**Hand-over note: upright bicycle for a hire and retail chain**

I visited a chain of seaside and city shops that hires out bicycles by the day and sells the same ones. They want a comfort hybrid bicycle: upright, geared, for adults who ride seldom, on streets and firm gravel paths. They would take 30,000 a year, in one frame size.

What they need:

- **Rider:** up to 100 kg. Seated pedalling puts up to 800 N on one pedal.
- **Mass:** 16 kg at most, complete. Staff lift the bicycles on to racks all day.
- **Width:** it must wheel straight through a 750 mm doorway.
- **Fit:** saddle height adjustable over at least 130 mm, by hand, at the counter.
- **Speed and hills:** 25 km/h at 80 crank turns a minute. On an 8 % ramp, with 115 kg all up, the mean push on the pedals should stay under 300 N.
- **Kerbs:** a pedal held flat must pass over an 80 mm kerb.
- **Brakes:** one on each wheel, worked by hand. The standard is ISO 4210 for city and trekking bicycles, with 180 N on the lever.
- **Punctures:** either wheel comes out without tools. Tyres are pumped up from a garage air line.
- **Weather:** it stands outdoors in rain and salt air.

It must fit the spares that the shops already stock: tyres 50-584, wheels 100 mm wide over the locknuts in front and 135 mm behind, and 1/2 x 3/32 in chain.

The chain's buying price leaves us a works cost of about 190 euros for the complete bicycle. They would rather have few gears that work than many that need setting. Layout, materials, processes and suppliers are open.

# The design

## What the rider does to it

I size the saddle for 1,100 N (100 kg is 981 N), a pedal for 1,500 N (the same rider standing on it, and half as much again for kerbs) and each brake lever for 180 N.

Hard braking loads the fork most. At 0.6 g I assume that the whole 115 kg is on the front wheel: 1,128 N up and 677 N back at the road. The lower headset race is 708 mm above the road and 195 mm behind the contact point. The steerer there carries 677 x 708 − 1,128 x 195 = 259 N·m. The same stop throws about 600 N on to the handlebar.

## Where 16 kg and 190 euros decide

| Choice | Taken | Alternative | Why it loses |
|---|---|---|---|
| Frame | welded 6061 tube | S355 tube | The main tubes and stays weigh about 1.4 kg. Steel of equal yield strength (2.9 times the density, 0.68 of the wall) adds 1.4 kg, most of my reserve under 16 kg |
| Fork | rigid, steel | sprung | Sliding legs cost more and need service in salt air; the 50 mm tyres already soften gravel |
| Gears | one chainring, seven sprockets | two or three chainrings | They add a second shifter, cable and derailleur for range that the brief doesn't ask for |
| Rear hub | screw-on freewheel | splined cassette hub | It supports the axle better, but costs more |
| Brakes | linear-pull, on the rim | discs | Better in the wet, but they need disc hubs, rotors and calipers |
| Handlebar | steel tube | aluminium tube | It needs heat treatment after bending; steel is cheaper |

## Gears and kerb

A 38-tooth ring drives sprockets of 14 to 34 teeth. Top gear gives 38/14 x π x 0.69 m = 5.9 m a turn, or 28 km/h at 80 turns a minute. On the ramp, with 1 % for rolling, the drag is 115 x 9.81 x 0.09 = 102 N. In bottom gear that asks 102 x 345 x (38/34) / 170 = 230 N on the pedals.

The bottom bracket is 282 mm above the road. With 170 mm cranks, whose ends reach 13.5 mm below the pedal spindle, 98 mm remains above the road. The 18 mm in hand allows for the tyre's sag.

## Standing on one pedal

A load of 1,500 N in the pedal's middle bends the spindle at its shoulder: 1,500 x 50.5 / 168 mm³ = 451 MPa, against some 750. It also twists the crank with 1,500 x 65.5 = 98 N·m. By the pedal the arm is 26 mm wide and 12 mm thick, which gives 98,000 / 900 mm³ = 109 MPa in shear, against some 139; an arm 22 mm wide would reach 135. In the pedal body I take 375 N on each half of the middle rib. At 5 mm thick it sees 375 x 34 / 333 mm³ = 38 MPa; at 3 mm it would see 64, too near the 80 or so that PP-GF30 bears.

The chain then pulls with 1,500 x 170 / 76.9 = 3,316 N, and in top gear I take all of it on the right dropout, 31.5 mm from the last bearing. The rear axle is 15 mm thick there: 3,316 x 31.5 / 327 mm³ = 320 MPa, or 171 MPa under the brief's 800 N. A 10 mm axle would see 1,150 and 610 MPa. Only the tips that lie in the dropouts are 10 mm thick.

## A fork that takes the stop

The steerer is weakest just above the lower race, 28.6 mm outside and 22 mm inside: 259,000 / 1,492 mm³ = 174 MPa, against 355 MPa yield. Higher up the bore opens to 25.5 mm for the stem's quill.

Each blade is a 25.4 x 1.6 mm tube and carries about 128 N·m at the crown: 128,000 / 670 mm³ = 191 MPa.

## Fitting any rider at the counter

A 27.2 mm seatpost slides in a slit seat tube, closed by a collar with a cam lever. It can drop 68 mm from its middle setting before its head meets the collar, and rise 86 mm before the least-insertion mark shows. The seat tube is bored 255 mm deep, which takes the post at its lowest; it then still ends above the bottle-cage nuts.

With the post fully up I take the load 150 mm behind it at the collar: 1,100 x 150 / 1,130 mm³ = 146 MPa, against 240. One M8 bolt holds saddle tilt, in 3-degree teeth, and 30 mm of fore-and-aft travel.

The bar is about 650 mm wide over the grips, which leaves some 50 mm a side in the doorway. A 300 N push on one grip, 240 mm from the clamp, gives 300 x 240 / 545 mm³ = 132 MPa in its 22.2 x 1.8 mm tube.

## Brakes that let the wheel out

A 180 N pull, 25 mm from the lever's end, gives 180 x 66.5 / 37, or about 320 N, in the wire. The arms multiply this by 112/27, so each pad presses with about 1.3 kN before the return spring takes its share.

The lever can draw 24 mm of wire. Closing the 1 mm gap at both pads takes 2 x 112/27 = 8.3 mm. The guide pipe lifts out of its slotted stirrup, the arms swing apart, and a quick-release skewer frees the wheel. The rim has an 8.5 mm hole for a car valve, which suits the air line.

## Materials and processes at 30,000 a year

| Pieces | Material | Process | What it asks of the shape |
|---|---|---|---|
| Frame tubes and stays | 6061-T6 | saw, bend, cope, TIG weld; solution treat, quench and age the whole frame | even walls, vent holes in closed tubes |
| Dropouts, cranks, stem, post head, brake arms | 6061-T6 | forge, then machine | flat parting, draft |
| Rims | 6061-T6 | extrude, roll, butt-weld, cut the brake tracks | one constant section |
| Hub shells | 6061-T6 | turn | bearing seats true to each other |
| Steerer, blades, fork ends | S355 | turn, bend, forge; weld | like metals at each weld |
| Handlebar and clamp sleeve | S355 | bend; braze | straights between bends |
| Chainring | S355 | stamp | one thickness |
| Headset cups and races | 16MnCr5 | turn, case-harden | smooth ball tracks |
| Axles, pedal spindles | 42CrMo4 | turn from quenched and tempered bar | shoulders for the bearings |
| Lever brackets | A380 | die-cast | draft, even walls |
| Pedal bodies; saddle shell | PP-GF30; PA6-GF30 | injection mould | thin walls, ribs |

I buy what has its own trade: tyres, tubes, chain, freewheel, derailleur, shifter, bracket cartridge, bearings, skewers, brake pads, cables and screws.

## Order of assembly

1. Weld the frame and fork, bring the frame to T6, cut the seats and paint.
2. Press in the headset cups; fit the fork, bracket cartridge and cranks. The chainring is staked on the right crank.
3. Build the wheels, then fit them.
4. Mount the brakes, derailleur and chain.
5. Fit the stem and bar, then levers and shifter, and the grips last. The clamp sleeve goes on the bar while the tube is still straight.
6. Run the cables; fit the post, saddle and pedals.

## Check against the brief

| Target | Verdict |
|---|---|
| 100 kg rider | sized for 1,100 N on the saddle and 1,500 N on one pedal; to be tested |
| 800 N on a pedal | pedals, cranks and rear axle sized for 1,500 N; to be tested |
| 16 kg | about 14.5 kg by estimate, not yet shown; the first complete bicycle must be weighed |
| 750 mm doorway | met, about 650 mm |
| 130 mm of saddle height, by hand | met, about 155 mm |
| 25 km/h; 300 N on the ramp | met, 28 km/h and 230 N |
| 80 mm kerb | met, 98 mm before tyre sag |
| ISO 4210, braking included | to be tested |
| Wheels out without tools; air line | met |
| Tyre, hub and chain sizes | met: 50-584; 100 and 135 mm; 1/2 x 3/32 in |
| Rain and salt | paint and plating to be tested |
| 190 euros | not costed; served by the steel fork and bar, freewheel, single stamped ring and rim brakes; suppliers' prices and work times must be added up before release |

These weak spots come from my own choices and stay open:

- **Rear axle.** The freewheel leaves 31.5 mm of axle between the last bearing and the dropout, bent at every hard stroke. If it breaks, it can throw the rider. The bearings that take 15 mm also leave only 2.8 mm of hub under the freewheel's thread. Axle and hub go to test first; if either fails, a cassette hub must replace them. To change a freewheel, the right locknut and spacer come off, and the key must clear the 15 mm axle.
- **Standing riders.** A 100 kg rider with all his weight on one pedal gives 981 N. Pedals, cranks and rear axle hold 1,500 N by my sums only, and must be tested at that load before release.
- **Saddle cradle.** Its floor is thin at the ends, and the contact with the post head under a tight bolt needs a test.
- **Pad gap.** With 1 mm a side, a wheel that far out of true rubs, so each must be trued closer than that when it is built.
- **Steering.** Nothing but the cables' slack stops it from turning too far. Their lengths must be checked at full turn both ways, so that none is strained or pulls a brake; otherwise the headset needs a stop.

design.py (build123d, millimetres) builds the pieces and their assembly, and ends with product, the parts list, where each made piece names the folder of its shop programs. Its other words: bodies: what moves as one, the first standing still; joins: how the copies of a body hold; joints: a tree, each at 0 in the pose drawn; after: joints that move first; holds_by: the pair that keeps a setting, or hand, or load; stops: copies that meet at the end of a range; loops: pins that close a linkage; couples: gears, screws, belts and cables; springs: their two ends; cables: drawn only; order: each copy with the way it comes from, and how far; show: about six seconds of the product at work; stands: false if it is held, hung or bolted down; comes_out: pulls right out; along: threaded on before the wire is fixed; bends: pressed aside as the other moves; in_place: wound, tied or threaded where it sits; carries: the load of its use; yearly: how many are made in a year; spec: the ratings, loads, sizes and flows of such a product; turn: leaves its place by turning. Part 1 of 4:

FILE: design.py
"""Comfort hybrid bicycle. The rear axle lies over the origin, the bicycle faces -x, and its drive side is +y."""
import math

from build123d import *


CUT = Mode.SUBTRACT

# ---- Wheels
TYRE_R, TYRE_ROUND, TREAD, KNOBS = 345, 24.4, 1.2, 180  # ETRTO 50-584
RIM_IN, RIM_BED, RIM_WELL, BEAD_SEAT, RIM_OUT, RIM_HALF = 276, 278.4, 288.5, 292, 297.5, 14
RIM_SKIN = [(RIM_IN, 4), (278, 9), (286, RIM_HALF), (291, RIM_HALF), (291.7, 13.6), (292.4, RIM_HALF), (RIM_OUT, RIM_HALF),
            (RIM_OUT, 10.8), (295.5, 10.8), (295, 12), (BEAD_SEAT, 12), (BEAD_SEAT, 9.5), (RIM_WELL, 6.5)]  # half section, with wear groove and hook
RIM_HOLLOW = [(RIM_BED, 4.5), (279.6, 8), (286.4, 12.2), (290, 12.2), (290, 10), (286.9, 7)]
SPOKES, CROSS, SPOKE_D, SPOKE_L, DRIVE_SPOKE_L, SPOKE_THREAD = 32, 3, 2, 275, 273, 11
ELBOW_R, ELBOW_L, SPOKE_HEAD = 2, 4.5, (3.8, 1.5)
NIPPLE_HOLE, ACCESS_HOLE, VALVE_HOLE, NIPPLE_LEAN = 4.5, 8, 8.5, (6, 4)
FLANGE_T, FLANGE_HOLE, FLANGE_SINK, FLANGE_BEVEL = 3, 2.6, 3.2, 1.1
# bearing: bore, outside, width, inner ring; each lies between a seat and a mouth, two of them under the freewheel; sealed cartridge bearings for cups and cones
FRONT_HUB = dict(width=100, flanges=(-34, 34), circle=19.5, bearing=(9, 24, 7, 13.8), seats=(-34, 34), mouths=(-41, 41), bore=15, tip=9, end=53.5)
REAR_HUB = dict(width=135, flanges=(-36, 19), circle=23, bearing=(15, 28, 7, 18.8), seats=(-38, 22), mouths=(-45, 36), bore=20, tip=10, end=73)
FREEWHEEL_THREAD, FREEWHEEL_SEAT, LOCKNUT_T, AXLE_BORE = (34.9, 25.4 / 24), 26.5, 5, 5.2  # 1.375 in x 24
DISC_R, DISC_T, DISC_KNEE, DISC_DISH, DISC_SEAT = 76, 1.5, 34, 2.4, 18.9

# ---- Frame and fork; the tubes keep one section along their length
WHEELBASE, HEAD_ANGLE, SEAT_ANGLE, RAKE, STEER = 1100, 68, 66, 45, 63
AXLE, BRACKET = Vector(0, 0, TYRE_R), Vector(-497, 0, 282)
HEAD_D, HEAD_BORE, CUP_SEAT, CUP_SEAT_L, HEAD_LO, HEAD_HI = 40, 33, 34, 14, 414, 664  # EC34 headset; heights along the steering axis
TOP_TUBE, TOP_AT_HEAD, TOP_AT_SEAT = (40, 31, 1.8), 628, 432  # height, width, wall
DOWN_TUBE, DOWN_AT_HEAD = (44, 38, 2), 486
SEAT_D, SEAT_WALL, SEAT_L, SEAT_SLIT = 31.75, 2.4, 485, (2, 32)
SEAT_BORE, SEAT_BORE_L = 27.3, 255  # opened out for the post after welding
SHELL_D, SHELL_W, SHELL_THREAD, SHELL_THREAD_L = 45, 68, (34.8, 25.4 / 24), 17  # BSA 1.37 in x 24, left-handed on the drive side
WELD_GAP, VENT = 0.1, 4  # a closed tube has a hole that lets the hot air out
DROPOUT_T, DROPOUT_SLOT, SLOT_LEAN, EYELETS = 7, 10.3, 20, [(4, 33), (15, 17)]
HANGER, HANGER_EYE, HANGER_STOP = (10, -28), 8.5, (13, -60)  # standard derailleur hanger: M10 x 1 eye, and the stop's reach and angle
HANGER_CORNER, HANGER_LAP, HANGER_SCREW = (-12, 10, 4.5), 3.5, (14, 3)  # it lies in a recess of the right dropout
STAY_Y = (REAR_HUB["width"] + DROPOUT_T) / 2
CHAIN_STAY, CHAIN_STAY_R, CHAIN_STUB = (17, 27, 1.8), 80, 36
SEAT_STAY, SEAT_STAY_R, SEAT_STUB, STAY_SLOPE, STAY_LIFT = (18, 1.8), 60, 46, 37, 35
BRIDGE, BRIDGE_AT, BRIDGE_HALF = (14, 1.5), 372, 32
STAND_PLATE, STAND_CORNER, STAND_AT, STAND_HOLE = (42, 70, 5), 6, 121, 10.5
BOTTLE_PITCH, BOTTLE_DOWN, BOTTLE_SEAT, RIVET_NUT_HOLE = 64, 248, 158, 7
STOP_D, STOP_L, STOP_FLOOR, HOUSING_HOLE, WIRE_HOLE, WIRE_SLOT = 9, 14, -2, 6, 2.5, 2  # the sockets take a housing with its end cap
GUIDE_T, GUIDE_RIB, GUIDE_HALF, GUIDE_WIRE, GUIDE_SIDES = 3, 3.5, 34, 9, (-6, 12.4)  # under the bracket shell; across it, from the guide's screw
STEERER_D, STEERER_BORE, CROWN_SEAT, STEERER_TOP, STEERER_THREAD_L, HEADSET_PITCH = 28.6, 25.5, 30, 692, 36, 25.4 / 26  # 1 1/8 in x 26
STEERER_FOOT, CROWN_D, CROWN_LO, CROWN_HI, KEYWAY = 31, 37, 366, 403, (3, 0.8, 24)
BUTT_BORE, BUTT_TOP, NUT_RECESS = 22, 545, (20, 2)  # the steerer is thick where braking bends it; lips keep a loose wheel in the fork
BLADE, BLADE_R, BLADE_TOP, BLADE_FALL, BLADE_END, CROWN_HOLE = (25.4, 1.6), 50, 391, 25, 90, (6.5, 389)
FORK_END_T, BLADE_TIP_D, BLADE_TIP_AT, FORK_END_SPIGOT, FORK_END_HOLLOW = 5, 18, 29, (21.6, 11), (16, 44)  # the blade's taper is forged with the fork end
BLADE_Y = (FRONT_HUB["width"] + FORK_END_T) / 2
BALL_D, BALL_CIRCLE, BALL_Z, RACE_R = 4, 18.2, 4, 2.02
CUP_D, TOP_RACE_H, KEY_WASHER_T, HEAD_NUT_H, HEAD_NUT_AF = 43, 17, 1.5, 11, 36
CUP_BORE, CUP_SPIGOT, CUP_H, PRESS = 30.8, 11, 8, 0.09

# ---- Stem, bar and levers
QUILL_D, QUILL_BORE, QUILL_LO, QUILL_STOCK, QUILL_BLEND, WEDGE_L, WEDGE_THREAD = 25.4, 16, 600, 28, -32, 24, 16
QUILL_MARK, POST_MARK, MARK = 65, 80, (0.1, 0.8, 5)  # ISO 4210-2 marks of least insertion, and their ticks' depth, width and length
STEM_AT, STEM_BOSS, STEM_FLOOR, STEM_SEAT = 740, (32, 38), -20, 14
BAR_REACH, BAR_AT, CLAMP_GAP, CLAMP_BOLTS, FACE_SEAT, FACE_TOP = 86, 755, 1, 19, 9, 18.5
STEM_BOLT, FACE_BOLT, FACE_THREAD = (8, 9, 14), (6, 6.6, 10.5), (12, 14)  # thread, hole, recess; depths of thread and core hole
BAR, BAR_R, SLEEVE, SLEEVE_L, SLEEVE_KNURL = (22.2, 1.8), 45, (25.4, 1.5), 84, 48
BAR_HALF = [(0, 63, 0), (-10, 127, 46), (59, 317, 35)]  # back, sideways, up
GRIP_D, GRIP_BORE, GRIP_END, LEFT_GRIP_L, RIGHT_GRIP_L, TWIST_L, SHIFTER_L = 30, 21.6, 3.5, 125, 64, 36, 26
LEVER_IN, LEVER_DROOP, LEVER_BALL = 136, 30, 5.5
LEVER_PIVOT, LEVER_WIRE, LEVER_SLOT, LEVER_FLOOR, LEVER_T, BARREL_SEAT = (20, 29), (6, 66), 8, -2, 15, -14
LEVER_RING, LEVER_EAR, LEVER_SLIT, LEVER_TOP = (30, 16), (-17.5, 8), 2, 73
PIVOT_HOLE, NIPPLE_SEAT, WIRE_WAY, WIRE_FAN, LEVER_SCREW = 5.1, 7.1, 2.5, (180, 198, 216), (5, 5.5)
BARREL_THREAD, BARREL_D, BARREL, BARREL_NUT = (8, 1), 11, (-10, 6, 9, 13, 18), (15, 4)  # along the barrel: tip, head, socket's floor, taper, top

# ---- Brakes: x to the right and y up as one faces the brake, z along the studs
STUD_X, FRONT_STUDS, REAR_STUDS, BOSS, BOSS_H, BOSS_DEPTH, BOSS_DROP = 42, 263.5, 257, (14, 22), 24, 19, 3
STUD_D, STUD_JOURNAL, STUD_COLLAR, STUD_THREAD_L, STUD_RELIEF, STUD_TAP = 8, 7.92, (12, 6), 10, (8.2, 1.5), (11, 13)  # M8 stud, tapped M6
STUD_FLATS = 10  # for the spanner
PAD_HOLE, PAD_SETTING, PAD_RECESS, PAD_L, PAD_H = 6.4, 5, 16, 55, 9  # the post slides in its slot so far each way
AIM_D, AIM_H, AIM_R = 12.5, 5, 10  # a dished and a domed washer on each side of the arm aim the pad
EYE_HOLE, WIRE_GROOVE, TAIL_HOLE, BALANCE_D = {-1: 4.8, 1: 6}, (2, 0.6, 4.5), 3.6, 3  # the groove's width, depth and offset
ARM_T, ARM_TOP_T, ARM_TOP, ARM_PAD, PAD_SEAT, ARM_PEG, ARM_WINDOW = 13, 8, (2, 112), 27, 7.5, (9.5, 66), ((2.5, 43), (5.5, 55), 5)
ARM_BOSS, ARM_Z, STUD_TOP, PAD_GAP = 20, STUD_COLLAR[1] + ARM_T / 2, STUD_COLLAR[1] + ARM_T + 0.2, 1
SPRING_D, COIL_R, COIL_PITCH, SPRING_BEND, SPRING_TAIL, SPRING_LEG, SPRING_FREE = 2.4, 7.5, 2.6, 3, 5, 70, -15  # free, the coil is wound so much less
SPRING_HOLE, BALANCE_Z, PEG_R = math.hypot(COIL_R, SPRING_BEND), -3.5, 2.07
STIRRUP_L, STIRRUP_W, STIRRUP_T, STIRRUP_R, STIRRUP_GAP = 36, 14, 1.5, 1.5, ARM_TOP_T + 1
STIRRUP_END, STIRRUP_EYE, PIPE_HOLE, PIPE_SLOT = 6, 4.1, 4.3, 2
PIPE_SWIVEL = (0, -15)  # front and rear: each guide pipe turns in its stirrup toward its housing

# ---- Drive: 1/2 x 3/32 in chain, JIS square taper, pedal thread 9/16 in x 20
PITCH, ROLLER, RING_TEETH, RING_T, CHAIN_LINE = 12.7, 7.75, 38, 2, 47
SPROCKETS, SPROCKET_Y, SPROCKET_STEP, PULLEY_TEETH = (14, 16, 18, 20, 22, 24, 34), 59, 5, 11
GUIDE_PULLEY, TENSION_PULLEY, LINK_L, LINK_SWING, LINK_SLANT, LINK_SPAN = (-32, -75), (4, -142), 45, 25, 38, 16
CRANK_L, CRANK_LEAN, CRANK_BOSS, CRANK_EYE = 170, 10, (36, 44, 68, 78), (27, 74, 81, 88)  # diameter; inner face, parting, outer face
TAPER_AF, TAPER_END, TAPER_ANGLE, TAPER_R, BOLT_SEAT, PULLER = 12.65, 61, 2, 2.1, 63.5, (22, 11)
DRIVE_BOSS, SPIGOT_D, SPLINES, SPLINE_D, STAKE = 46, 39, 16, 5, (40.4, 1.55)  # the right crank carries the chainring on round splines
WINDOW_AT, WINDOW, GUARD_R, GUARD_GAP, GUARD_T, GUARD_BOSS, GUARD_SCREW = 46.5, (17.5, 36), (68, 90), 6, 2.4, 9.6, (60, 6)
PEDAL_THREAD, PEDAL_TILT, PEDAL_IN, PEDAL_OUT, PEDAL_W, PEDAL_H, PEDAL_WALL = (14.3, 1.27), 14, 9, 108, 94, 20, 4
PEDAL_BUSH, PEDAL_JOURNAL, PEDAL_FILLET, PEDAL_TIP, CAP_D, CAP_L = (12, 14, 10), 11.96, 2.5, 21.5, 16.5, 3.6
PEDAL_BUSH_AT, PEDAL_BEARING, PEDAL_BEARING_AT = 11, (6, 15, 5, 8.9), 83  # two ball bearings side by side
REFLECTOR, REFLECTOR_AT, REFLECTOR_PEGS = (50, 12, 3), 52, 32

# ---- Seat; the saddle's sizes run from the middle of its rails, x to the rear
POST, POST_LO, POST_HI, POST_NECK, POST_SPIGOT, POST_PRESS = (27.2, 2.6), 315, 555, 30, (22.5, 45), 0.07
SADDLE_AT, SETBACK, SADDLE_TILT, TILT_RANGE = 580, (15, 0, 14), 4, 9
ROCKER_R, ROCKER_Z, SERRATION, TOOTH_R = 40, 25, (3, 0.8), 0.6  # the teeth's pitch in degrees, their depth, and the radius of roots and tips
BOWL_R, BOWL_W, BOWL_TOP, BOWL_HALF, NECK_FILLET = 62, 48, -34, 26, 5  # a solid bowl, wide enough to back the rails and deep enough for the rider's moment
COLLAR, COLLAR_BOLT, COLLAR_EARS, COLLAR_SLIT, COLLAR_BORE, COLLAR_HOLE, COLLAR_SEAT = (39, 15), 24, 22, 4, 31.8, 5.3, 16
COLLAR_LIP = (28.5, 1.5)  # rests on the seat tube's end
CLAMP, RAIL_GRIP, SADDLE_BOLT, CRADLE_HOLE, BOWL_WASHER, RAIL_HOLE = (44, 57, 10), 1, 20, 8.5, (20, 2.5, 0.7), 5.2
RAIL_D, GROOVE_D, RAIL_Y, RAIL_R, RAIL_FLAT, RAIL_EYE, NOSE_Z = 7, 7.3, 22, 8, 26, 10, 32
RAIL_HALF = [(89, 62.5, 0), (69, RAIL_Y, 0), (-10, RAIL_Y, 0), (-85, 19, NOSE_Z)]  # the front bend ends the saddle's way back while the rails' overhang is short
RAIL_NOSE, BUMPER_TOP, SADDLE_WALL = (-142, 0, NOSE_Z), 25, 3
# station, half width, underside, top
SADDLE_ROWS = [(-144, 8, 49, 64), (-139, 17, 48, 73), (-129, 24, 47, 81), (-113, 29, 45, 86), (-92, 33, 41, 86), (-67, 38, 35, 81),
               (-41, 48, 30, 75), (-14, 65, 27, 71), (14, 86, 26, 72), (42, 101, 27, 80), (68, 106, 29, 89), (90, 100, 31, 95),
               (105, 87, 33, 94), (114, 70, 34, 86), (119, 46, 35, 70)]
SADDLE_ROUND, SADDLE_INSET = 8, 7
SHELL_RIBS, RIB_T, RIB_H = [((-107, 5), (-46, 10)), ((-72, 27.5), (62, 50))], 4.2, 13  # they pass before and beside the rail clamp


# ---- Places
def along(point, slope):
    """A frame in the bicycle's middle plane whose z rises at this angle from +x."""
    return Pos(point) * Rot(0, 90 - slope, 0)


def between(a, b):
    return along(a, math.degrees(math.atan2(b.Z - a.Z, b.X - a.X)))


def at(frame, *point):
    return (frame * Pos(*point)).position


def way(frame, *vector):
    return at(frame, *vector) - frame.position


def polar(r, angle, z=0):
    return Vector(r * math.cos(math.radians(angle)), r * math.sin(math.radians(angle)), z)


def aim(point, z_dir, x_dir=None):
    return Location(Plane(point, x_dir=x_dir, z_dir=z_dir))


FLIP, Z_TO_X, Z_TO_Y, SIDES = Rot(180, 0, 0), Rot(0, 90, 0), Rot(-90, 0, 0), (-1, 1)
HEAD = along(AXLE - (WHEELBASE, 0, 0), HEAD_ANGLE) * Pos(RAKE, 0, 0)
FORK = HEAD * Rot(0, 0, STEER)
SEAT, SHELL = along(BRACKET, SEAT_ANGLE), Pos(BRACKET) * Z_TO_Y
TOP, DOWN = between(at(SEAT, 0, 0, TOP_AT_SEAT), at(HEAD, 0, 0, TOP_AT_HEAD)), between(BRACKET, at(HEAD, 0, 0, DOWN_AT_HEAD))
TOP_L, DOWN_L = (at(HEAD, 0, 0, TOP_AT_HEAD) - TOP.position).length, (at(HEAD, 0, 0, DOWN_AT_HEAD) - BRACKET).length
CHAIN_STAYS = between(BRACKET, AXLE) * Rot(0, -90, 0)
SEAT_STAYS = along(AXLE, 90 - STAY_SLOPE) * Pos(0, 0, STAY_LIFT) * Rot(0, 0, 90)
BLADES = FORK * Pos(-RAKE, 0, 0) * Rot(0, math.degrees(math.atan2(RAKE, BLADE_TOP)), 0) * aim((0, 0, 0), (-1, 0, 0), (0, -1, 0))
REAR_WHEEL, FRONT_WHEEL = Pos(AXLE) * Z_TO_Y, FORK * Pos(-RAKE, 0, 0) * Z_TO_Y
WHEELS = [(FRONT_WHEEL, FRONT_HUB), (REAR_WHEEL, REAR_HUB)]
CUPS = [HEAD * Pos(0, 0, HEAD_LO) * FLIP, HEAD * Pos(0, 0, HEAD_HI)]
CONES = [FORK * Pos(0, 0, HEAD_LO) * FLIP, FORK * Pos(0, 0, HEAD_HI)]
STEM = FORK * Pos(0, 0, STEM_AT)
STEM_CLAMP = along((-BAR_REACH, 0, BAR_AT - STEM_AT), 180 - math.degrees(math.atan2(BAR_AT - STEM_AT, BAR_REACH)))
HANDLEBAR = FORK * Pos(-BAR_REACH, 0, BAR_AT) * Rot(0, HEAD_ANGLE - 90, 0)
BAR_PATH = [Vector(x, -y, z) for x, y, z in BAR_HALF[::-1]] + [Vector(p) for p in BAR_HALF]
GRIPS = [HANDLEBAR * aim(end, end - bend, (end - bend).cross(Vector(0, 0, -side))) for side, end, bend in zip(SIDES, BAR_PATH[::5], BAR_PATH[1::3])]
LEVERS = [grip * Pos(0, 0, -LEVER_IN) * Rot(0, 0, -side * LEVER_DROOP) * aim((0, 0, 0), (0, 1, 0), (0, 0, 1)) for side, grip in zip(SIDES, GRIPS)]
BRAKES = [BLADES * Pos(0, FRONT_STUDS, BOSS_H), SEAT_STAYS * Pos(0, REAR_STUDS, BOSS_H)]
STUDS = [(brake * Pos(side * STUD_X, 0, 0), side) for brake in BRAKES for side in SIDES]
PADS = [stud * Pos(0, ARM_PAD, ARM_Z) * Rot(math.degrees(math.atan2(lift + BOSS_H + ARM_Z, height + ARM_PAD)), 0, 0) * Rot(0, 90 * side, 0)
        for (stud, side), lift, height in zip(STUDS, (0, 0, STAY_LIFT, STAY_LIFT), (FRONT_STUDS, FRONT_STUDS, REAR_STUDS, REAR_STUDS))]
AIMS = [pad * turn * Pos(0, 0, PAD_SEAT) for pad in PADS for turn in (FLIP, Pos())]
STIRRUPS = [stud * Pos(-ARM_TOP[0], ARM_TOP[1], ARM_Z) for stud, side in STUDS[::2]]
PIPES = [place * Rot(swivel, 0, 0) for place, swivel in zip(STIRRUPS, PIPE_SWIVEL)]
PINCHES = [stud * Pos(*ARM_TOP, ARM_Z + ARM_TOP_T / 2) for stud, side in STUDS[1::2]]
CRANK = SHELL * Rot(0, 0, -90 - CRANK_LEAN)
CRANKS = [CRANK * Rot(0, 180, 0), CRANK]
RING = CRANK * Pos(0, 0, CHAIN_LINE)
GUARD_SCREWS = [face * Rot(0, 0, angle) * Pos(*GUARD_SCREW, GUARD_BOSS) for face in (RING, RING * FLIP) for angle in (60, 180, 300)]
PEDALS = [Pos(at(crank, CRANK_L, 0, CRANK_EYE[3])) * Rot(0, PEDAL_TILT, 0) * Rot(-90 * side, 0, 0) for side, crank in zip(SIDES, CRANKS)]
PEDAL_BODY = aim((0, 0, 0), (0, 1, 0), (0, 0, 1))
REFLECTORS = [pedal * PEDAL_BODY * Pos(REFLECTOR_AT, side * (PEDAL_W / 2 - REFLECTOR[2]), 0) * Rot(-90 * side, 0, 0) for pedal in PEDALS for side in SIDES]
LINKS = Pos(AXLE + (-8, 78, GUIDE_PULLEY[1] + 14)) * Rot(LINK_SLANT, 0, 0)
LINK_END = polar(LINK_L, 180 - LINK_SWING)
COLLAR_AT = SEAT * Pos(0, 0, SEAT_L + COLLAR_LIP[1] - COLLAR[1] / 2)
SADDLE = Pos(at(SEAT, 0, 0, SADDLE_AT)) * Rot(0, SADDLE_TILT, 0) * Pos(SETBACK)
POST_HEAD, ROCKER = SEAT * Pos(0, 0, POST_HI), SADDLE * Pos(SADDLE_BOLT, 0, ROCKER_Z)
BOWL = POST_HEAD.inverse() * ROCKER
RAIL_PATH = [Vector(x, -y, z) for x, y, z in RAIL_HALF] + [Vector(RAIL_NOSE)] + [Vector(p) for p in RAIL_HALF[::-1]]
RAIL_EYES = [end + (bend - end).normalized() * RAIL_EYE for end, bend in zip(RAIL_PATH[::8], RAIL_PATH[1::6])]
NOSE_EYE = Vector(RAIL_NOSE) + (RAIL_R * (RAIL_PATH[4] - RAIL_PATH[5]).length / RAIL_PATH[5].Y, 0, 0)
RAIL_FLAT_T = 0.4 * RAIL_D
BUMPER_BORE = [(2.7, RAIL_FLAT_T / 2), (2.7, 10), (5, 10), (5.2, BUMPER_TOP)]
BOTTLE_HOLES = {name: [Pos(side * depth / 2, 0, first + k * BOTTLE_PITCH) * Rot(0, 90 * side, 0) for k in (0, 1)]
                for name, side, depth, first in (("down", 1, DOWN_TUBE[0], BOTTLE_DOWN), ("seat", -1, SEAT_D, BOTTLE_SEAT))}
TOP_VENT, CROWN_DRILL = Pos(0, 0, 35) * Rot(0, -90, 0), Pos(0, 0, CROWN_HOLE[1]) * Z_TO_X
GUIDE = SHELL * Rot(0, 0, 104) * Pos(0, 0, -1)
GUIDE_HOLE = SHELL.inverse() * GUIDE * Pos(SHELL_D / 2, 0, 0) * Z_TO_X
DRAINS = [Rot(0, 0, angle) * Pos(SHELL_D / 2, 0, z) * Z_TO_X for angle, z in ((-SEAT_ANGLE, 0), (90, -12))]  # out of the seat tube, and out of the shell
BOTTLE_NUTS = [DOWN * hole for hole in BOTTLE_HOLES["down"]] + [SEAT * hole for hole in BOTTLE_HOLES["seat"]]
STAND = CHAIN_STAYS * Pos(STAND_AT, 0, -CHAIN_STAY[1] / 2 - STAND_PLATE[2])

# centre lines of the bent tubes, each in its own plane
CHAIN_STAY_END = (AXLE - BRACKET).length - CHAIN_STUB

CHAIN_STAY_PATH = [Vector(p) for p in [(0, 21), (70, 21), (170, 43), (430, STAY_Y), (CHAIN_STAY_END, STAY_Y)]]
SEAT_STAY_TOP = (SEAT_STAYS.inverse() * SEAT).z_axis.intersect(Plane.XY).Y
SEAT_STAY_PATH = {side: [Vector(side * x, y) for x, y in [(4, SEAT_STAY_TOP), (STUD_X, 345), (STUD_X, 225), (STAY_Y, 78), (STAY_Y, SEAT_STUB)]] for side in SIDES}
BLADE_L = math.hypot(RAKE, BLADE_TOP)
BLADE_PATH = {side: [Vector(side * x, y) for x, y in [(0, BLADE_L), (BLADE_Y, BLADE_L - BLADE_Y * math.tan(math.radians(BLADE_FALL))), (BLADE_Y, BLADE_END)]] for side in SIDES}
CHAIN_STAY_VENT = aim(CHAIN_STAY_PATH[-1] - (15, 0, 0), (0, -1, 0))
SEAT_STAY_VENT = {side: aim(path[-1] + (0, 12, 0), (-side, 0, 0)) for side, path in SEAT_STAY_PATH.items()}
BLADE_VENT = {side: aim(path[-1] + (0, 16, 0), (-side, 0, 0)) for side, path in BLADE_PATH.items()}

# copes: the axis and diameter of each tube that a piece is cut to fit
TOP_COPES = [(TOP.inverse() * SEAT, SEAT_D), (TOP.inverse() * HEAD, HEAD_D)]
DOWN_COPES = [(Z_TO_Y, SHELL_D), (DOWN.inverse() * SEAT, SEAT_D), (DOWN.inverse() * HEAD, HEAD_D)]
SHELL_COPE, SEAT_STAY_COPE, BLADE_COPE = [(Z_TO_Y, SHELL_D)], [(SEAT_STAYS.inverse() * SEAT, SEAT_D)], [(BLADES.inverse() * HEAD, CROWN_D)]
BRIDGE_COPES = [(Pos(0, -BRIDGE_AT, 0) * aim(path[1], path[0] - path[1]), SEAT_STAY[0]) for path in SEAT_STAY_PATH.values()]
REAR_BOSS_COPE = [(Pos(0, 0, -BOSS_H) * Z_TO_Y, SEAT_STAY[0])]
FORK_BOSS_COPE = {side: [(Pos(side * (BLADE_Y - STUD_X), 0, -BOSS_H) * Z_TO_Y, BLADE[0])] for side in SIDES}


def stop_on(tube, section, angle, z):
    """A cable stop that lies on the underside of an oval tube, its slot outward."""
    return tube * Pos(polar((section[1] + STOP_D) / 2, angle, z) - ((section[0] - section[1]) / 2, 0, 0)) * Rot(0, 0, angle)


STOPS = [stop_on(TOP, TOP_TUBE, 240, TOP_L - 85), stop_on(TOP, TOP_TUBE, 240, 62) * FLIP,
         stop_on(DOWN, DOWN_TUBE, 165, DOWN_L - 105), stop_on(DOWN, DOWN_TUBE, 195, DOWN_L - 105),
         CHAIN_STAYS * aim(CHAIN_STAY_PATH[2] * 0.3 + CHAIN_STAY_PATH[3] * 0.7 - (0, 0, (CHAIN_STAY[1] + STOP_D) / 2), CHAIN_STAY_PATH[3] - CHAIN_STAY_PATH[2], (0, 0, -1))]


# ---- Features
def outline(points):
    """A face from corners (x, y) or (x, y, radius)."""
    clockwise = sum((b[0] - a[0]) * (b[1] + a[1]) for a, b in zip(points, points[1:] + points[:1])) > 0
    with BuildSketch() as face:
        Polygon(*[p[:2] for p in points[::-1 if clockwise else 1]], align=None)
        for x, y, radius in (p for p in points if len(p) == 3 and p[2]):
            fillet(face.vertices().sort_by_distance((x, y, 0))[0], radius)
    return face.sketch


def both(half):
    """An outline from its half at +y."""
    return half + [(x, -y, *radius) for x, y, *radius in half[::-1]]


def slot(a, b, width):
    a, b = Vector(a), Vector(b)
    with BuildSketch() as face:
        with Locations((a + b) / 2):
            SlotCenterToCenter((b - a).length, width, rotation=math.degrees(math.atan2(b.Y - a.Y, b.X - a.X)))
    return face.sketch


def turned(profile):
    """A solid of revolution about z from corners (r, z)."""
    with BuildPart() as part:
        with BuildSketch(Plane.XZ):
            add(outline(profile))
        revolve(axis=Axis.Z)
    return part.part


def slab(corners, thick, edge=0, draft=4):
    """A plate with draft to both sides of z = 0."""
    with BuildPart() as part:
        extrude(outline(corners), thick / 2, dir=(0, 0, 1), taper=draft)
        mirror(about=Plane.XY)
        if edge:
            fillet(part.edges().group_by(Axis.Z)[0] + part.edges().group_by(Axis.Z)[-1], edge)
    return part.part


def knob(d, z0, parting, z1, edge=1.5, draft=4):
    """A round boss with draft to both sides of its parting."""
    r0, r1 = (d / 2 - abs(z - parting) * math.tan(math.radians(draft)) for z in (z0, z1))
    return turned([(0, z0), (r0, z0, edge), (d / 2, parting), (r1, z1, edge), (0, z1)])


def oval(width, height, wall=0):
    """The section of a round or flat-oval tube."""
    with BuildSketch() as face:
        for less, mode in [(0, Mode.ADD), (2 * wall, CUT)][:2 if wall else 1]:
            if width == height:
                Circle((width - less) / 2, mode=mode)
            else:
                SlotOverall(max(width, height) - less, min(width, height) - less, rotation=90 * (height > width), mode=mode)
    return face.sketch


def bent(path, radius, section):
    """A tube or rod along corners; the section's x lies in the plane of the first bend."""
    first, second = path[1] - path[0], path[2] - path[1]
    with BuildPart() as part:
        with BuildLine():
            FilletPolyline(*path, radius=radius)
        with BuildSketch(Plane(path[0], x_dir=first.cross(second).cross(first), z_dir=first)):
            add(section)
        sweep()
    return part.part


def rod(d, z0, z1, mode=Mode.ADD, place=Pos()):
    with Locations(place * Pos(0, 0, (z0 + z1) / 2)):
        Cylinder(d / 2, abs(z1 - z0), mode=mode)


def bore(d, z0, z1, place=Pos()):
    rod(d, z0, z1, CUT, place)


def block(x, y, z, mode=Mode.ADD):
    with Locations((sum(x) / 2, sum(y) / 2, sum(z) / 2)):
        Box(*(abs(b - a) for a, b in (x, y, z)), mode=mode)


def hexagon(across):
    return outline([tuple(polar(across / math.sqrt(3), 60 * k))[:2] for k in range(6)])


def hex_bar(across, z0, z1, mode=Mode.ADD):
    extrude(Pos(0, 0, z0) * hexagon(across), z1 - z0, mode=mode)


def tapped(d, pitch, thread, depth, place):
    """A blind tapped hole down from z = 0."""
    core = (d - pitch) / 2
    add(place * turned([(0, 0), (d / 2, 0), (d / 2, -thread), (core, -thread), (core, -depth), (0, -depth - 0.6 * core)]), mode=CUT)


def drafted_end(place, angle=3):
    """Gives a forging's end draft to both sides of its parting; the piece lies toward the place's +z."""
    rise = 30 * math.tan(math.radians(angle))
    extrude(place * (Plane.YZ * outline([(-30, rise), (0, 0), (30, rise), (30, -2), (-30, -2)])), 30, both=True, mode=CUT)


def cope(copes):
    for place, d in copes:
        bore(d + 2 * WELD_GAP, -900, 900, place)


def insertion_mark(d, z):
    with Locations((0, 0, z + MARK[2] / 2)), PolarLocations(d / 2, 16):
        Box(2 * MARK[0], *MARK[1:], mode=CUT)


def slotted(body):
    """Opens a round piece toward +x, so that a wire can be laid in."""
    with BuildPart() as piece:
        add(body)
        block((0, 20), (-WIRE_SLOT / 2, WIRE_SLOT / 2), (-30, 30), CUT)
    return piece.part


def repeated(solid, places):
    return [Solid(solid.wrapped.Moved(place.wrapped)) for place in places]


def ring(inside, outside, length):
    return turned([(inside / 2, 0), (outside / 2, 0), (outside / 2, length), (inside / 2, length)])


# ---- Frame
def make_head_tube():
    seat, r = CUP_SEAT / 2, HEAD_D / 2
    end = [(HEAD_BORE / 2, CUP_SEAT_L), (seat, CUP_SEAT_L), (seat, 0.5), (seat + 0.5, 0), (r, 0)]
    return turned(end + [(x, HEAD_HI - HEAD_LO - z) for x, z in end[::-1]])


def make_top_tube():
    with BuildPart() as tube:
        extrude(oval(*TOP_TUBE), TOP_L)
        cope(TOP_COPES)
        bore(VENT, 0, 30, TOP_VENT)
    return tube.part


def make_down_tube():
    with BuildPart() as tube:
        extrude(oval(*DOWN_TUBE), DOWN_L)
        cope(DOWN_COPES)
        for hole in BOTTLE_HOLES["down"]:
            bore(RIVET_NUT_HOLE, -6, 1, hole)
    return tube.part


def make_seat_tube():
    with BuildPart() as tube:
        extrude(oval(SEAT_D, SEAT_D, SEAT_WALL), SEAT_L)
        cope(SHELL_COPE)
        bore(SEAT_BORE, SEAT_L - SEAT_BORE_L, SEAT_L)
        for hole in BOTTLE_HOLES["seat"]:
            bore(RIVET_NUT_HOLE, -6, 1, hole)
        with BuildSketch(Plane.YZ):  # the slit that the collar closes
            with Locations((0, SEAT_L)):
                SlotCenterToCenter(2 * SEAT_SLIT[1], SEAT_SLIT[0], rotation=90)
        extrude(amount=SEAT_D, mode=CUT)
    return tube.part


def make_bracket_shell():
    d, pitch = SHELL_THREAD
    root = SHELL_W / 2 - SHELL_THREAD_L
    with BuildPart() as shell:
        add(turned(both([((d - pitch) / 2, root), (d / 2, root), (d / 2, SHELL_W / 2), (SHELL_D / 2, SHELL_W / 2)])))
        bore(5, -9, 1, GUIDE_HOLE)  # M5
        for drain in DRAINS:
            bore(VENT, -9, 1, drain)
    return shell.part


def make_cable_guide():
    r, floor, top, (near, far) = SHELL_D / 2, SHELL_D / 2 + GUIDE_T, SHELL_D / 2 + GUIDE_T + GUIDE_RIB, GUIDE_SIDES
    groove = [(top, GUIDE_WIRE + 1.4), (floor, GUIDE_WIRE + 1, 0.8), (floor, GUIDE_WIRE - 1, 0.8), (top, GUIDE_WIRE - 1.4), (top, GUIDE_WIRE - 3.1), (floor, GUIDE_WIRE - 3.3)]
    with BuildPart() as guide:
        with BuildSketch(Plane.XZ.rotated((0, 0, -GUIDE_HALF))):
            add(outline([(r, near), (r, far), (top, far - 0.3), *groove, (floor, near + 0.1)]))
        revolve(axis=Axis.Z, revolution_arc=2 * GUIDE_HALF)
        rod(10, r + 1, floor + 0.2, place=Z_TO_X)
        bore(5.5, 0, top, Z_TO_X)
    return guide.part


def make_chain_stay():
    with BuildPart() as stay:
        add(bent(CHAIN_STAY_PATH, CHAIN_STAY_R, oval(*CHAIN_STAY)))
        cope(SHELL_COPE)
        bore(VENT, 0, CHAIN_STAY[0], CHAIN_STAY_VENT)
    return stay.part


def make_seat_stay(side):
    with BuildPart() as stay:
        add(bent(SEAT_STAY_PATH[side], SEAT_STAY_R, oval(SEAT_STAY[0], *SEAT_STAY)))
        cope(SEAT_STAY_COPE)
        bore(VENT, 0, SEAT_STAY[0], SEAT_STAY_VENT[side])
    return stay.part


def make_stay_bridge():
    with BuildPart() as bridge:
        extrude(Z_TO_X * oval(BRIDGE[0], *BRIDGE), BRIDGE_HALF, both=True)
        cope(BRIDGE_COPES)
        bore(VENT, 0, BRIDGE[0], FLIP)
    return bridge.part


def make_stand_plate():
    with BuildPart() as plate:
        with BuildSketch():
            RectangleRounded(*STAND_PLATE[:2], STAND_CORNER)
            Circle(STAND_HOLE / 2, mode=CUT)
        extrude(amount=STAND_PLATE[2])
    return plate.part


DROPOUT = Pos(AXLE) * Rot(90, 0, 0)
STUBS = [(DROPOUT.inverse() * CHAIN_STAYS * Pos(CHAIN_STAY_END, 0, 0) * Z_TO_X, CHAIN_STAY[1::-1], 17),
         (DROPOUT.inverse() * SEAT_STAYS * Pos(0, SEAT_STUB, 0) * Rot(90, 0, 90), (SEAT_STAY[0],) * 2, 15)]


def dropout_forging():
    with BuildPart() as dropout:
        add(slab([(-32, -15, 2), (16, -14, 10), (26, 14, 20), (13, 40, 20), (-10, 57, 2), (-18, 46, 2), (-9, 35, 8), (-17, 11, 8), (-35, 7, 2)], DROPOUT_T, 1))
        for place, (high, wide), length in STUBS:  # the stays butt against these
            with BuildSketch(place, mode=Mode.PRIVATE) as big:
                Ellipse(high / 2, wide / 2)
            loft([place * big.sketch_local, place * Pos(0, 0, length) * scale(big.sketch_local, (0.8, 0.9 * DROPOUT_T / wide, 1), mode=Mode.PRIVATE)])
            drafted_end(place, 1.5)
    return dropout.part


def axle_slot(less=0):
    return slot((0, 0), polar(30, 270 - SLOT_LEAN), DROPOUT_SLOT - less)


def make_dropout(hanger):
    x, y, corner = HANGER_CORNER
    with BuildPart() as dropout:
        add(dropout_forging())
        with BuildSketch():
            add(axle_slot())
            with Locations(*EYELETS):  # M5, for a rack and a mudguard
                Circle(2.5)
        extrude(amount=2 * DROPOUT_T, both=True, mode=CUT)
        if hanger:
            extrude(Pos(0, 0, HANGER_LAP - DROPOUT_T / 2) * outline([(x, -30), (40, -30), (40, y), (x, y, corner)]), DROPOUT_T, dir=(0, 0, -1), mode=CUT)
            bore(4, -DROPOUT_T, DROPOUT_T, Pos(*HANGER_SCREW))  # M4
    return dropout.part


HANGER_STEP = -16


def hanger_blank():
    (x, y, corner), (reach, angle), (ex, ey) = HANGER_CORNER, HANGER_STOP, HANGER
    tip, back = (Vector(HANGER) + polar(reach, turn) for turn in (angle, angle - 50))
    with BuildSketch() as blank:
        add(outline([(x + 0.1, -9, 2), (x + 0.1, y - 0.1, corner), (20.5, y - 0.1, 4), (20.5, -8, 20), (ex + HANGER_EYE, ey), (ex, ey),
                     (tip.X, tip.Y), (back.X, back.Y, 8), (0, ey - 4, 8), (0, HANGER_STEP)]))
        with Locations(HANGER):
            Circle(HANGER_EYE)
    return blank.sketch


def make_hanger():  # the derailleur's stop screw bears on the ledge under the eye
    with BuildPart() as hanger:
        extrude(hanger_blank(), DROPOUT_T)
        block((-30, 30), (HANGER_STEP, 30), (HANGER_LAP, DROPOUT_T), CUT)
        extrude(axle_slot(), DROPOUT_T, mode=CUT)
        bore(10, 0, DROPOUT_T, Pos(*HANGER))
        bore(4.5, 0, DROPOUT_T, Pos(*HANGER_SCREW))
    return hanger.part


def make_brake_boss(copes):
    with BuildPart() as boss:
        block((-BOSS[0] / 2, BOSS[0] / 2), (-BOSS[1] / 2 - BOSS_DROP, BOSS[1] / 2 - BOSS_DROP), (-BOSS_DEPTH, 0))
        cope(copes)
        bore(STUD_D, -BOSS_H, 0)
        bore(STUD_RELIEF[0], -STUD_RELIEF[1], 0)
        bore(TAIL_HOLE, -BOSS_H, 0, Pos(0, -SPRING_HOLE))  # for the spring's tail
        bore(BALANCE_D, -BOSS[0], BOSS[0], Pos(0, -SPRING_HOLE, BALANCE_Z) * Z_TO_X)  # M3, for the balance screw
    return boss.part


def housing_socket(mouth, floor, end):
    """The corners of a drilled socket for a cable's housing, and of the wire's hole behind it."""
    return [(HOUSING_HOLE / 2, mouth), (HOUSING_HOLE / 2, floor), (WIRE_HOLE / 2, floor - 0.3 * (HOUSING_HOLE - WIRE_HOLE)), (WIRE_HOLE / 2, end)]


def make_cable_stop():
    return slotted(turned([(STOP_D / 2, -STOP_L / 2), (STOP_D / 2, STOP_L / 2), *housing_socket(STOP_L / 2, STOP_FLOOR, -STOP_L / 2)]))


# ---- Fork and headset
def steerer_turning():
    r, seat = STEERER_D / 2, CROWN_SEAT / 2
    return turned([(BUTT_BORE / 2, CROWN_LO), (STEERER_FOOT / 2, CROWN_LO), (STEERER_FOOT / 2, CROWN_HI - 2), (seat, CROWN_HI - 1), (seat, HEAD_LO - 1),
                   (r, HEAD_LO + 2), (r, STEERER_TOP), (STEERER_BORE / 2, STEERER_TOP), (STEERER_BORE / 2, BUTT_TOP), (BUTT_BORE / 2, BUTT_TOP)])


def make_steerer():
    with BuildPart() as steerer:
        add(steerer_turning())
        with BuildSketch(Plane.YZ.offset(STEERER_D / 2 - KEYWAY[1])):  # for the washer's tab
            with Locations((0, STEERER_TOP)):
                SlotCenterToCenter(2 * KEYWAY[2], KEYWAY[0], rotation=90)
        extrude(amount=2, mode=CUT)
        bore(CROWN_HOLE[0], -CROWN_D, CROWN_D, CROWN_DRILL)
    return steerer.part


def make_crown_sleeve():
    with BuildPart() as sleeve:
        add(ring(STEERER_FOOT + 0.2, CROWN_D, CROWN_HI - CROWN_LO))
        bore(CROWN_HOLE[0], -CROWN_D, CROWN_D, Pos(0, 0, -CROWN_LO) * CROWN_DRILL)  # for a mudguard or a reflector
    return sleeve.part


def make_fork_blade(side):
    with BuildPart() as blade:
        add(bent(BLADE_PATH[side], BLADE_R, oval(BLADE[0], *BLADE)))
        cope(BLADE_COPE)
        bore(VENT, 0, BLADE[0], BLADE_VENT[side])
    return blade.part


FORK_END_SLOT, FORK_END_TOP = FRONT_HUB["bearing"][0] + 0.3, BLADE_END + FORK_END_SPIGOT[1]


def fork_end_forging():
    """x up the blade, z outward."""
    r, tip, spigot = BLADE[0] / 2, BLADE_TIP_D / 2, FORK_END_SPIGOT[0] / 2
    pad = [(-15, 13.5, 3), (2, 15.5, 14)]
    with BuildPart() as end:
        add(slab(both([*pad, (22, 10, 30), (BLADE_TIP_AT + 12, 7)]), FORK_END_T, 0, 6))
        extrude(outline(both([(x + 0.3, y - 0.3, radius) for x, y, radius in pad] + [(17, 9, 6)])), FORK_END_T / 2 + NUT_RECESS[1], taper=6)
        add(Z_TO_X * turned([(0, BLADE_TIP_AT - 1), (tip, BLADE_TIP_AT, 7), (r, BLADE_END - 0.6), (spigot, BLADE_END), (spigot, FORK_END_TOP - 2.6, 1.5), (0, FORK_END_TOP)]))
    return end.part


def make_fork_end():
    d, deep = FORK_END_HOLLOW
    with BuildPart() as end:
        add(fork_end_forging())
        extrude(slot((0, 0), (-30, 0), FORK_END_SLOT), 2 * FORK_END_T, both=True, mode=CUT)
        bore(NUT_RECESS[0], FORK_END_T / 2, 2 * FORK_END_T)
        add(Pos(FORK_END_TOP, 0) * Z_TO_X * turned([(0, 1), (d / 2, 1), (d / 2, -deep), (0, -deep - 0.3 * d)]), mode=CUT)
    return end.part


RACE_IN, RACE_OUT, RACE_LO, RACE_HI = BALL_CIRCLE - RACE_R, BALL_CIRCLE + RACE_R, BALL_Z - RACE_R, BALL_Z + RACE_R
CONE = [(RACE_IN, 2.6), (RACE_IN, RACE_HI, RACE_R), (19.6, RACE_HI), (19.6, 8.4, 0.6)]  # the race that both cones have


def make_head_cup():
    spigot = (CUP_SEAT + PRESS) / 2
    return turned([(CUP_BORE / 2, -CUP_SPIGOT), (spigot - 0.4, -CUP_SPIGOT), (spigot, 1 - CUP_SPIGOT), (spigot, 0, 0.5), (CUP_D / 2, 0), (CUP_D / 2, CUP_H),
                   (RACE_OUT, CUP_H), (RACE_OUT, RACE_LO, RACE_R), (CUP_BORE / 2, RACE_LO)])


def make_crown_race():
    seat, foot = (CROWN_SEAT - PRESS) / 2, HEAD_LO - CROWN_HI
    return turned([(seat, 2.6), *CONE, (CUP_D / 2, 8.4), (CUP_D / 2, foot), (seat + 0.4, foot), (seat, foot - 0.4)])


def make_top_race():
    return turned([(STEERER_D / 2, 2.6), *CONE, (CUP_D / 2, 8.4), (CUP_D / 2, TOP_RACE_H - 4), (HEAD_NUT_AF / 2, TOP_RACE_H), (STEERER_D / 2, TOP_RACE_H)])


def make_keyed_washer():
    with BuildPart() as washer:
        add(ring(STEERER_D + 0.3, HEAD_NUT_AF + 2, KEY_WASHER_T))
        block((STEERER_D / 2 - KEYWAY[1] + 0.1, STEERER_D / 2 + 1), (0.2 - KEYWAY[0] / 2, KEYWAY[0] / 2 - 0.2), (0, KEY_WASHER_T))
    return washer.part


def make_head_locknut():
    with BuildPart() as nut:
        with BuildSketch():
            RegularPolygon(HEAD_NUT_AF / 2, 8, major_radius=False)
            fillet(vertices(), 2)
            Circle(STEERER_D / 2, mode=CUT)
        extrude(amount=HEAD_NUT_H)
    return nut.part


# ---- Stem and bar
def make_wedge():
    with BuildPart() as wedge:
        rod(QUILL_D, -WEDGE_L, QUILL_D)
        split(bisect_by=Plane.XY.rotated((0, 45, 0)), keep=Keep.BOTTOM)
        bore(STEM_BOLT[0], -WEDGE_L, QUILL_D)
        bore(STEM_BOLT[1], WEDGE_THREAD - WEDGE_L, QUILL_D)  # clears the end of the bolt's thread
    return wedge.part


STEM_ROWS = [(-80, 28, 28), (-62, 28, 28), (-46, 29, 28), (-31, 35, 30), (-16, 49, 36), (-CLAMP_GAP, 54, 39)]  # along the neck, high, wide
MITRE = QUILL_LO - STEM_AT
QUILL_FOOT = MITRE - QUILL_D / 2 + 1

def stem_forging():
    """Neck, head and quill in one piece."""
    d, high = STEM_BOSS
    with BuildPart() as stem:
        for z, tall, wide in STEM_ROWS:
            with BuildSketch(Plane(STEM_CLAMP).offset(z)):
                Ellipse(tall / 2 + 0.01, wide / 2)
        loft()
        drafted_end(STEM_CLAMP * Pos(0, 0, -CLAMP_GAP) * FLIP)
        add(turned([(0, QUILL_FOOT - 2), (QUILL_STOCK / 2, QUILL_FOOT - 1), (QUILL_STOCK / 2, QUILL_BLEND + 5), (d / 2, 6 - high / 2), (d / 2, high / 2 - 1, 6), (0, high / 2 + 1)]))
    return stem.part


QUILL_SKIN = [(QUILL_D / 2, QUILL_FOOT), (QUILL_D / 2, QUILL_BLEND - 4, 30), (QUILL_STOCK / 2 + 0.5, QUILL_BLEND + 7)]


def make_stem():
    with BuildPart() as stem:
        add(stem_forging())
        add(turned([(0, QUILL_FOOT), *QUILL_SKIN, (QUILL_D, QUILL_SKIN[-1][1]), (QUILL_D, QUILL_FOOT - 5), (0, QUILL_FOOT - 5)]), mode=CUT)
        split(bisect_by=Plane((0, 0, MITRE), z_dir=(1, 0, 1)))
        insertion_mark(QUILL_D, MITRE + QUILL_MARK)
        add(turned([(0, QUILL_FOOT), (QUILL_BORE / 2, QUILL_FOOT), (QUILL_BORE / 2, STEM_FLOOR), (0, STEM_FLOOR + 0.18 * QUILL_BORE)]), mode=CUT)
        bore(STEM_BOLT[1], STEM_FLOOR, STEM_SEAT)
        bore(STEM_BOLT[2], STEM_SEAT, STEM_BOSS[1])
        bore(SLEEVE[0], -30, 30, STEM_CLAMP * Z_TO_Y)
        for side in SIDES:
            tapped(FACE_BOLT[0], 1, *FACE_THREAD, STEM_CLAMP * Pos(side * CLAMP_BOLTS, 0, -CLAMP_GAP))
    return stem.part


def face_plate_forging():
    with BuildPart() as plate:
        for z, size in ((CLAMP_GAP, 1), (7, 0.96), (FACE_TOP, 0.72)):
            with BuildSketch(Plane.XY.offset(z)):
                add(outline(both([(29 * size ** 0.4, 6 * size, 6 * size), (8 * size, 20 * size ** 1.5, 8 * size), (-8 * size, 20 * size ** 1.5, 8 * size), (-29 * size ** 0.4, 6 * size, 6 * size)])))
        loft(ruled=True)
        bore(SLEEVE[0], -30, 30, Z_TO_Y)
    return plate.part


def make_face_plate():
    with BuildPart() as plate:
        add(face_plate_forging())
        for side in SIDES:
            bore(FACE_BOLT[1], 0, FACE_SEAT, Pos(side * CLAMP_BOLTS, 0))
            bore(FACE_BOLT[2], FACE_SEAT, FACE_TOP, Pos(side * CLAMP_BOLTS, 0))
    return plate.part


def make_handlebar():
    return bent(BAR_PATH, BAR_R, oval(BAR[0], *BAR))


def make_bar_sleeve():
    r, inside = SLEEVE[0] / 2, SLEEVE[0] / 2 - SLEEVE[1]
    return turned(both([(inside, SLEEVE_L / 2), (inside + 0.5, SLEEVE_L / 2), (r, SLEEVE_KNURL / 2 + 2)]))


def make_grip(length):
    r, inside = GRIP_D / 2, GRIP_BORE / 2
    return turned([(0, 0), (inside, 0), (inside, -length), (r, -length, 1), (r, -9, 6), (r + 1.5, -3, 1), (r + 1.5, GRIP_END, 2), (0, GRIP_END)])


# ---- Levers: x outward along the bar, y forward
def bracket_casting():
    d, wide = LEVER_RING
    with BuildPart() as bracket:
        add(slab([(-7.5, 8), (7.5, 8), (7.5, 22, 2), (28, 22, 5), (28, 46, 8), (16, LEVER_TOP, 4), (BARREL_SEAT, LEVER_TOP, 3), (BARREL_SEAT, 59, 2), (-7.5, 56, 3)], LEVER_T, 1.2, 1.5))
        add(slab([(-6, 0), (-6, LEVER_EAR[0] - 6, 5.5), (6, LEVER_EAR[0] - 6, 5.5), (6, 0)], 2 * LEVER_EAR[1], 0.8, 1.5))
        with BuildPart(mode=Mode.PRIVATE) as band:
            rod(d, -wide / 2, wide / 2, place=Z_TO_X)
            add(slab([(-wide / 2, -d), (wide / 2, -d), (wide / 2, d), (-wide / 2, d)], d + 2, 0, 1), mode=Mode.INTERSECT)
        add(band.part)
        add(blade_slot(), mode=CUT)
    return bracket.part


def blade_slot():
    with BuildPart() as slot:
        with BuildSketch(Plane.YZ.offset(LEVER_FLOOR)):
            with Locations((16, 0)):
                Rectangle(LEVER_TOP - 10, LEVER_SLOT - 0.4, align=(Align.MIN, Align.CENTER))
        extrude(amount=60, taper=-0.6)
    return slot.part


def make_lever_bracket(side):
    with BuildPart() as bracket:
        add(bracket_casting())
        bore(BAR[0] + 0.05, -20, 20, Z_TO_X)
        block((-10, 10), (-30, 0), (-LEVER_SLIT / 2, LEVER_SLIT / 2), CUT)
        bore(LEVER_SCREW[1], 0, side * 20, Pos(0, LEVER_EAR[0]))
        bore(LEVER_SCREW[0], 0, -side * 20, Pos(0, LEVER_EAR[0]))
        bore(PIVOT_HOLE, -20, 20, Pos(*LEVER_PIVOT))
        bore(BARREL_THREAD[0], -20, LEVER_FLOOR + 1, Pos(0, LEVER_WIRE[1]) * Z_TO_X)
        block((-20, LEVER_FLOOR + 1), (LEVER_WIRE[1], LEVER_TOP + 1), (-WIRE_SLOT / 2, WIRE_SLOT / 2), CUT)
    return bracket.part


# along the blade: x, y, depth, height
BLADE_ROWS = [(30, 61, 15, 6.6), (40, 65, 12, 11), (52, 67, 9, 15), (68, 67, 8, 15), (84, 69, 7.5, 12), (97, 74, 7, 9), (106, 80, 7, 8)]


def lever_forging():
    with BuildPart() as lever:
        for x, y, deep, high in BLADE_ROWS:
            with BuildSketch(Plane.YZ.offset(x)):
                with Locations((y, 0)):
                    Ellipse(deep / 2, high / 2)
        loft()
        with Locations(BLADE_ROWS[-1][:2]):
            Sphere(LEVER_BALL)
        add(slab([(LEVER_FLOOR, 57, 3), (12, 36, 6), (13, 22.5, 5), (27, 22.5, 5), (27.5, 49, 8), (37, 59, 3), (36, 71, 3), (20, LEVER_TOP, 10), (LEVER_FLOOR, LEVER_TOP, 2)], LEVER_SLOT - 0.8, 0.8))
    return lever.part


def make_lever_blade():
    with BuildPart() as lever:
        add(lever_forging())
        bore(PIVOT_HOLE, -10, 10, Pos(*LEVER_PIVOT))
        bore(NIPPLE_SEAT, -10, 10, Pos(*LEVER_WIRE))  # for the cable's nipple
        with BuildSketch(Plane.XY.offset(-WIRE_WAY / 2)):  # the wire is laid in from the side, and swings in this fan
            add([slot(LEVER_WIRE, Vector(LEVER_WIRE) + polar(12, angle), WIRE_WAY) for angle in WIRE_FAN])
        extrude(amount=LEVER_SLOT, mode=CUT)
    return lever.part


def make_lever_barrel():
    (d, _), (tip, head, floor, taper, top) = BARREL_THREAD, BARREL
    return slotted(turned([(d / 2, tip), (d / 2, head), (BARREL_D / 2, head), (BARREL_D / 2, taper), (4.5, top), *housing_socket(top, floor, tip)]))


def make_barrel_nut():
    inside, r, high = BARREL_THREAD[0] / 2, BARREL_NUT[0] / 2, BARREL_NUT[1]
    return slotted(turned([(inside, 0), (r - 0.5, 0), (r, 0.5), (r, high - 0.5), (r - 0.5, high), (inside, high)]))


# ---- Brakes
def make_brake_stud():
    r, (collar, high) = STUD_D / 2, STUD_COLLAR
    with BuildPart() as stud:
        add(turned([(0, -STUD_THREAD_L), (r, -STUD_THREAD_L), (r, 0), (collar / 2, 0), (collar / 2, high), (STUD_JOURNAL / 2, high), (STUD_JOURNAL / 2, STUD_TOP), (0, STUD_TOP)]))
        tapped(6, 1, *STUD_TAP, Pos(0, 0, STUD_TOP))
        for side in SIDES:
            block((side * STUD_FLATS / 2, side * collar), (-collar, collar), (0, high), CUT)
    return stud.part


def arm_forging(side):
    x, y = ARM_TOP
    lower = [(-7, 0), (7, 0), (8.5, 20, 20), (8.5, 35, 20), (12, 52, 6), (6.5, 66, 3), (-2.5, 51, 20), (-8.5, 36, 10), (-8.5, 20, 20)]
    upper = [(-3, 38), (7, 38), (15.5, 70, 60), (x + 4.5, y), (x - 4.5, y), (4, 72, 50)]
    with BuildPart() as arm:
        add(knob(ARM_BOSS, -ARM_T / 2 - 1, 0, ARM_T / 2 + 1, 1))
        add(slab([(side * a, *b) for a, *b in lower], ARM_T - 1, 1.2))
        add(slab([(side * a, *b) for a, *b in upper], ARM_TOP_T - 0.6, 1.2))
        add(Pos(side * x, y) * knob(13, -ARM_TOP_T / 2, 0, ARM_TOP_T / 2, 0.8))
        add(Pos(side * ARM_PEG[0], ARM_PEG[1]) * turned([(0, 0), (2.6, 0), (1.9, -ARM_Z + 2, 0.8), (0, -ARM_Z + 2)]))  # the spring's peg
    return arm.part


def pad_slot(width):
    return slot((ARM_PAD - PAD_SETTING, 0), (ARM_PAD + PAD_SETTING, 0), width)
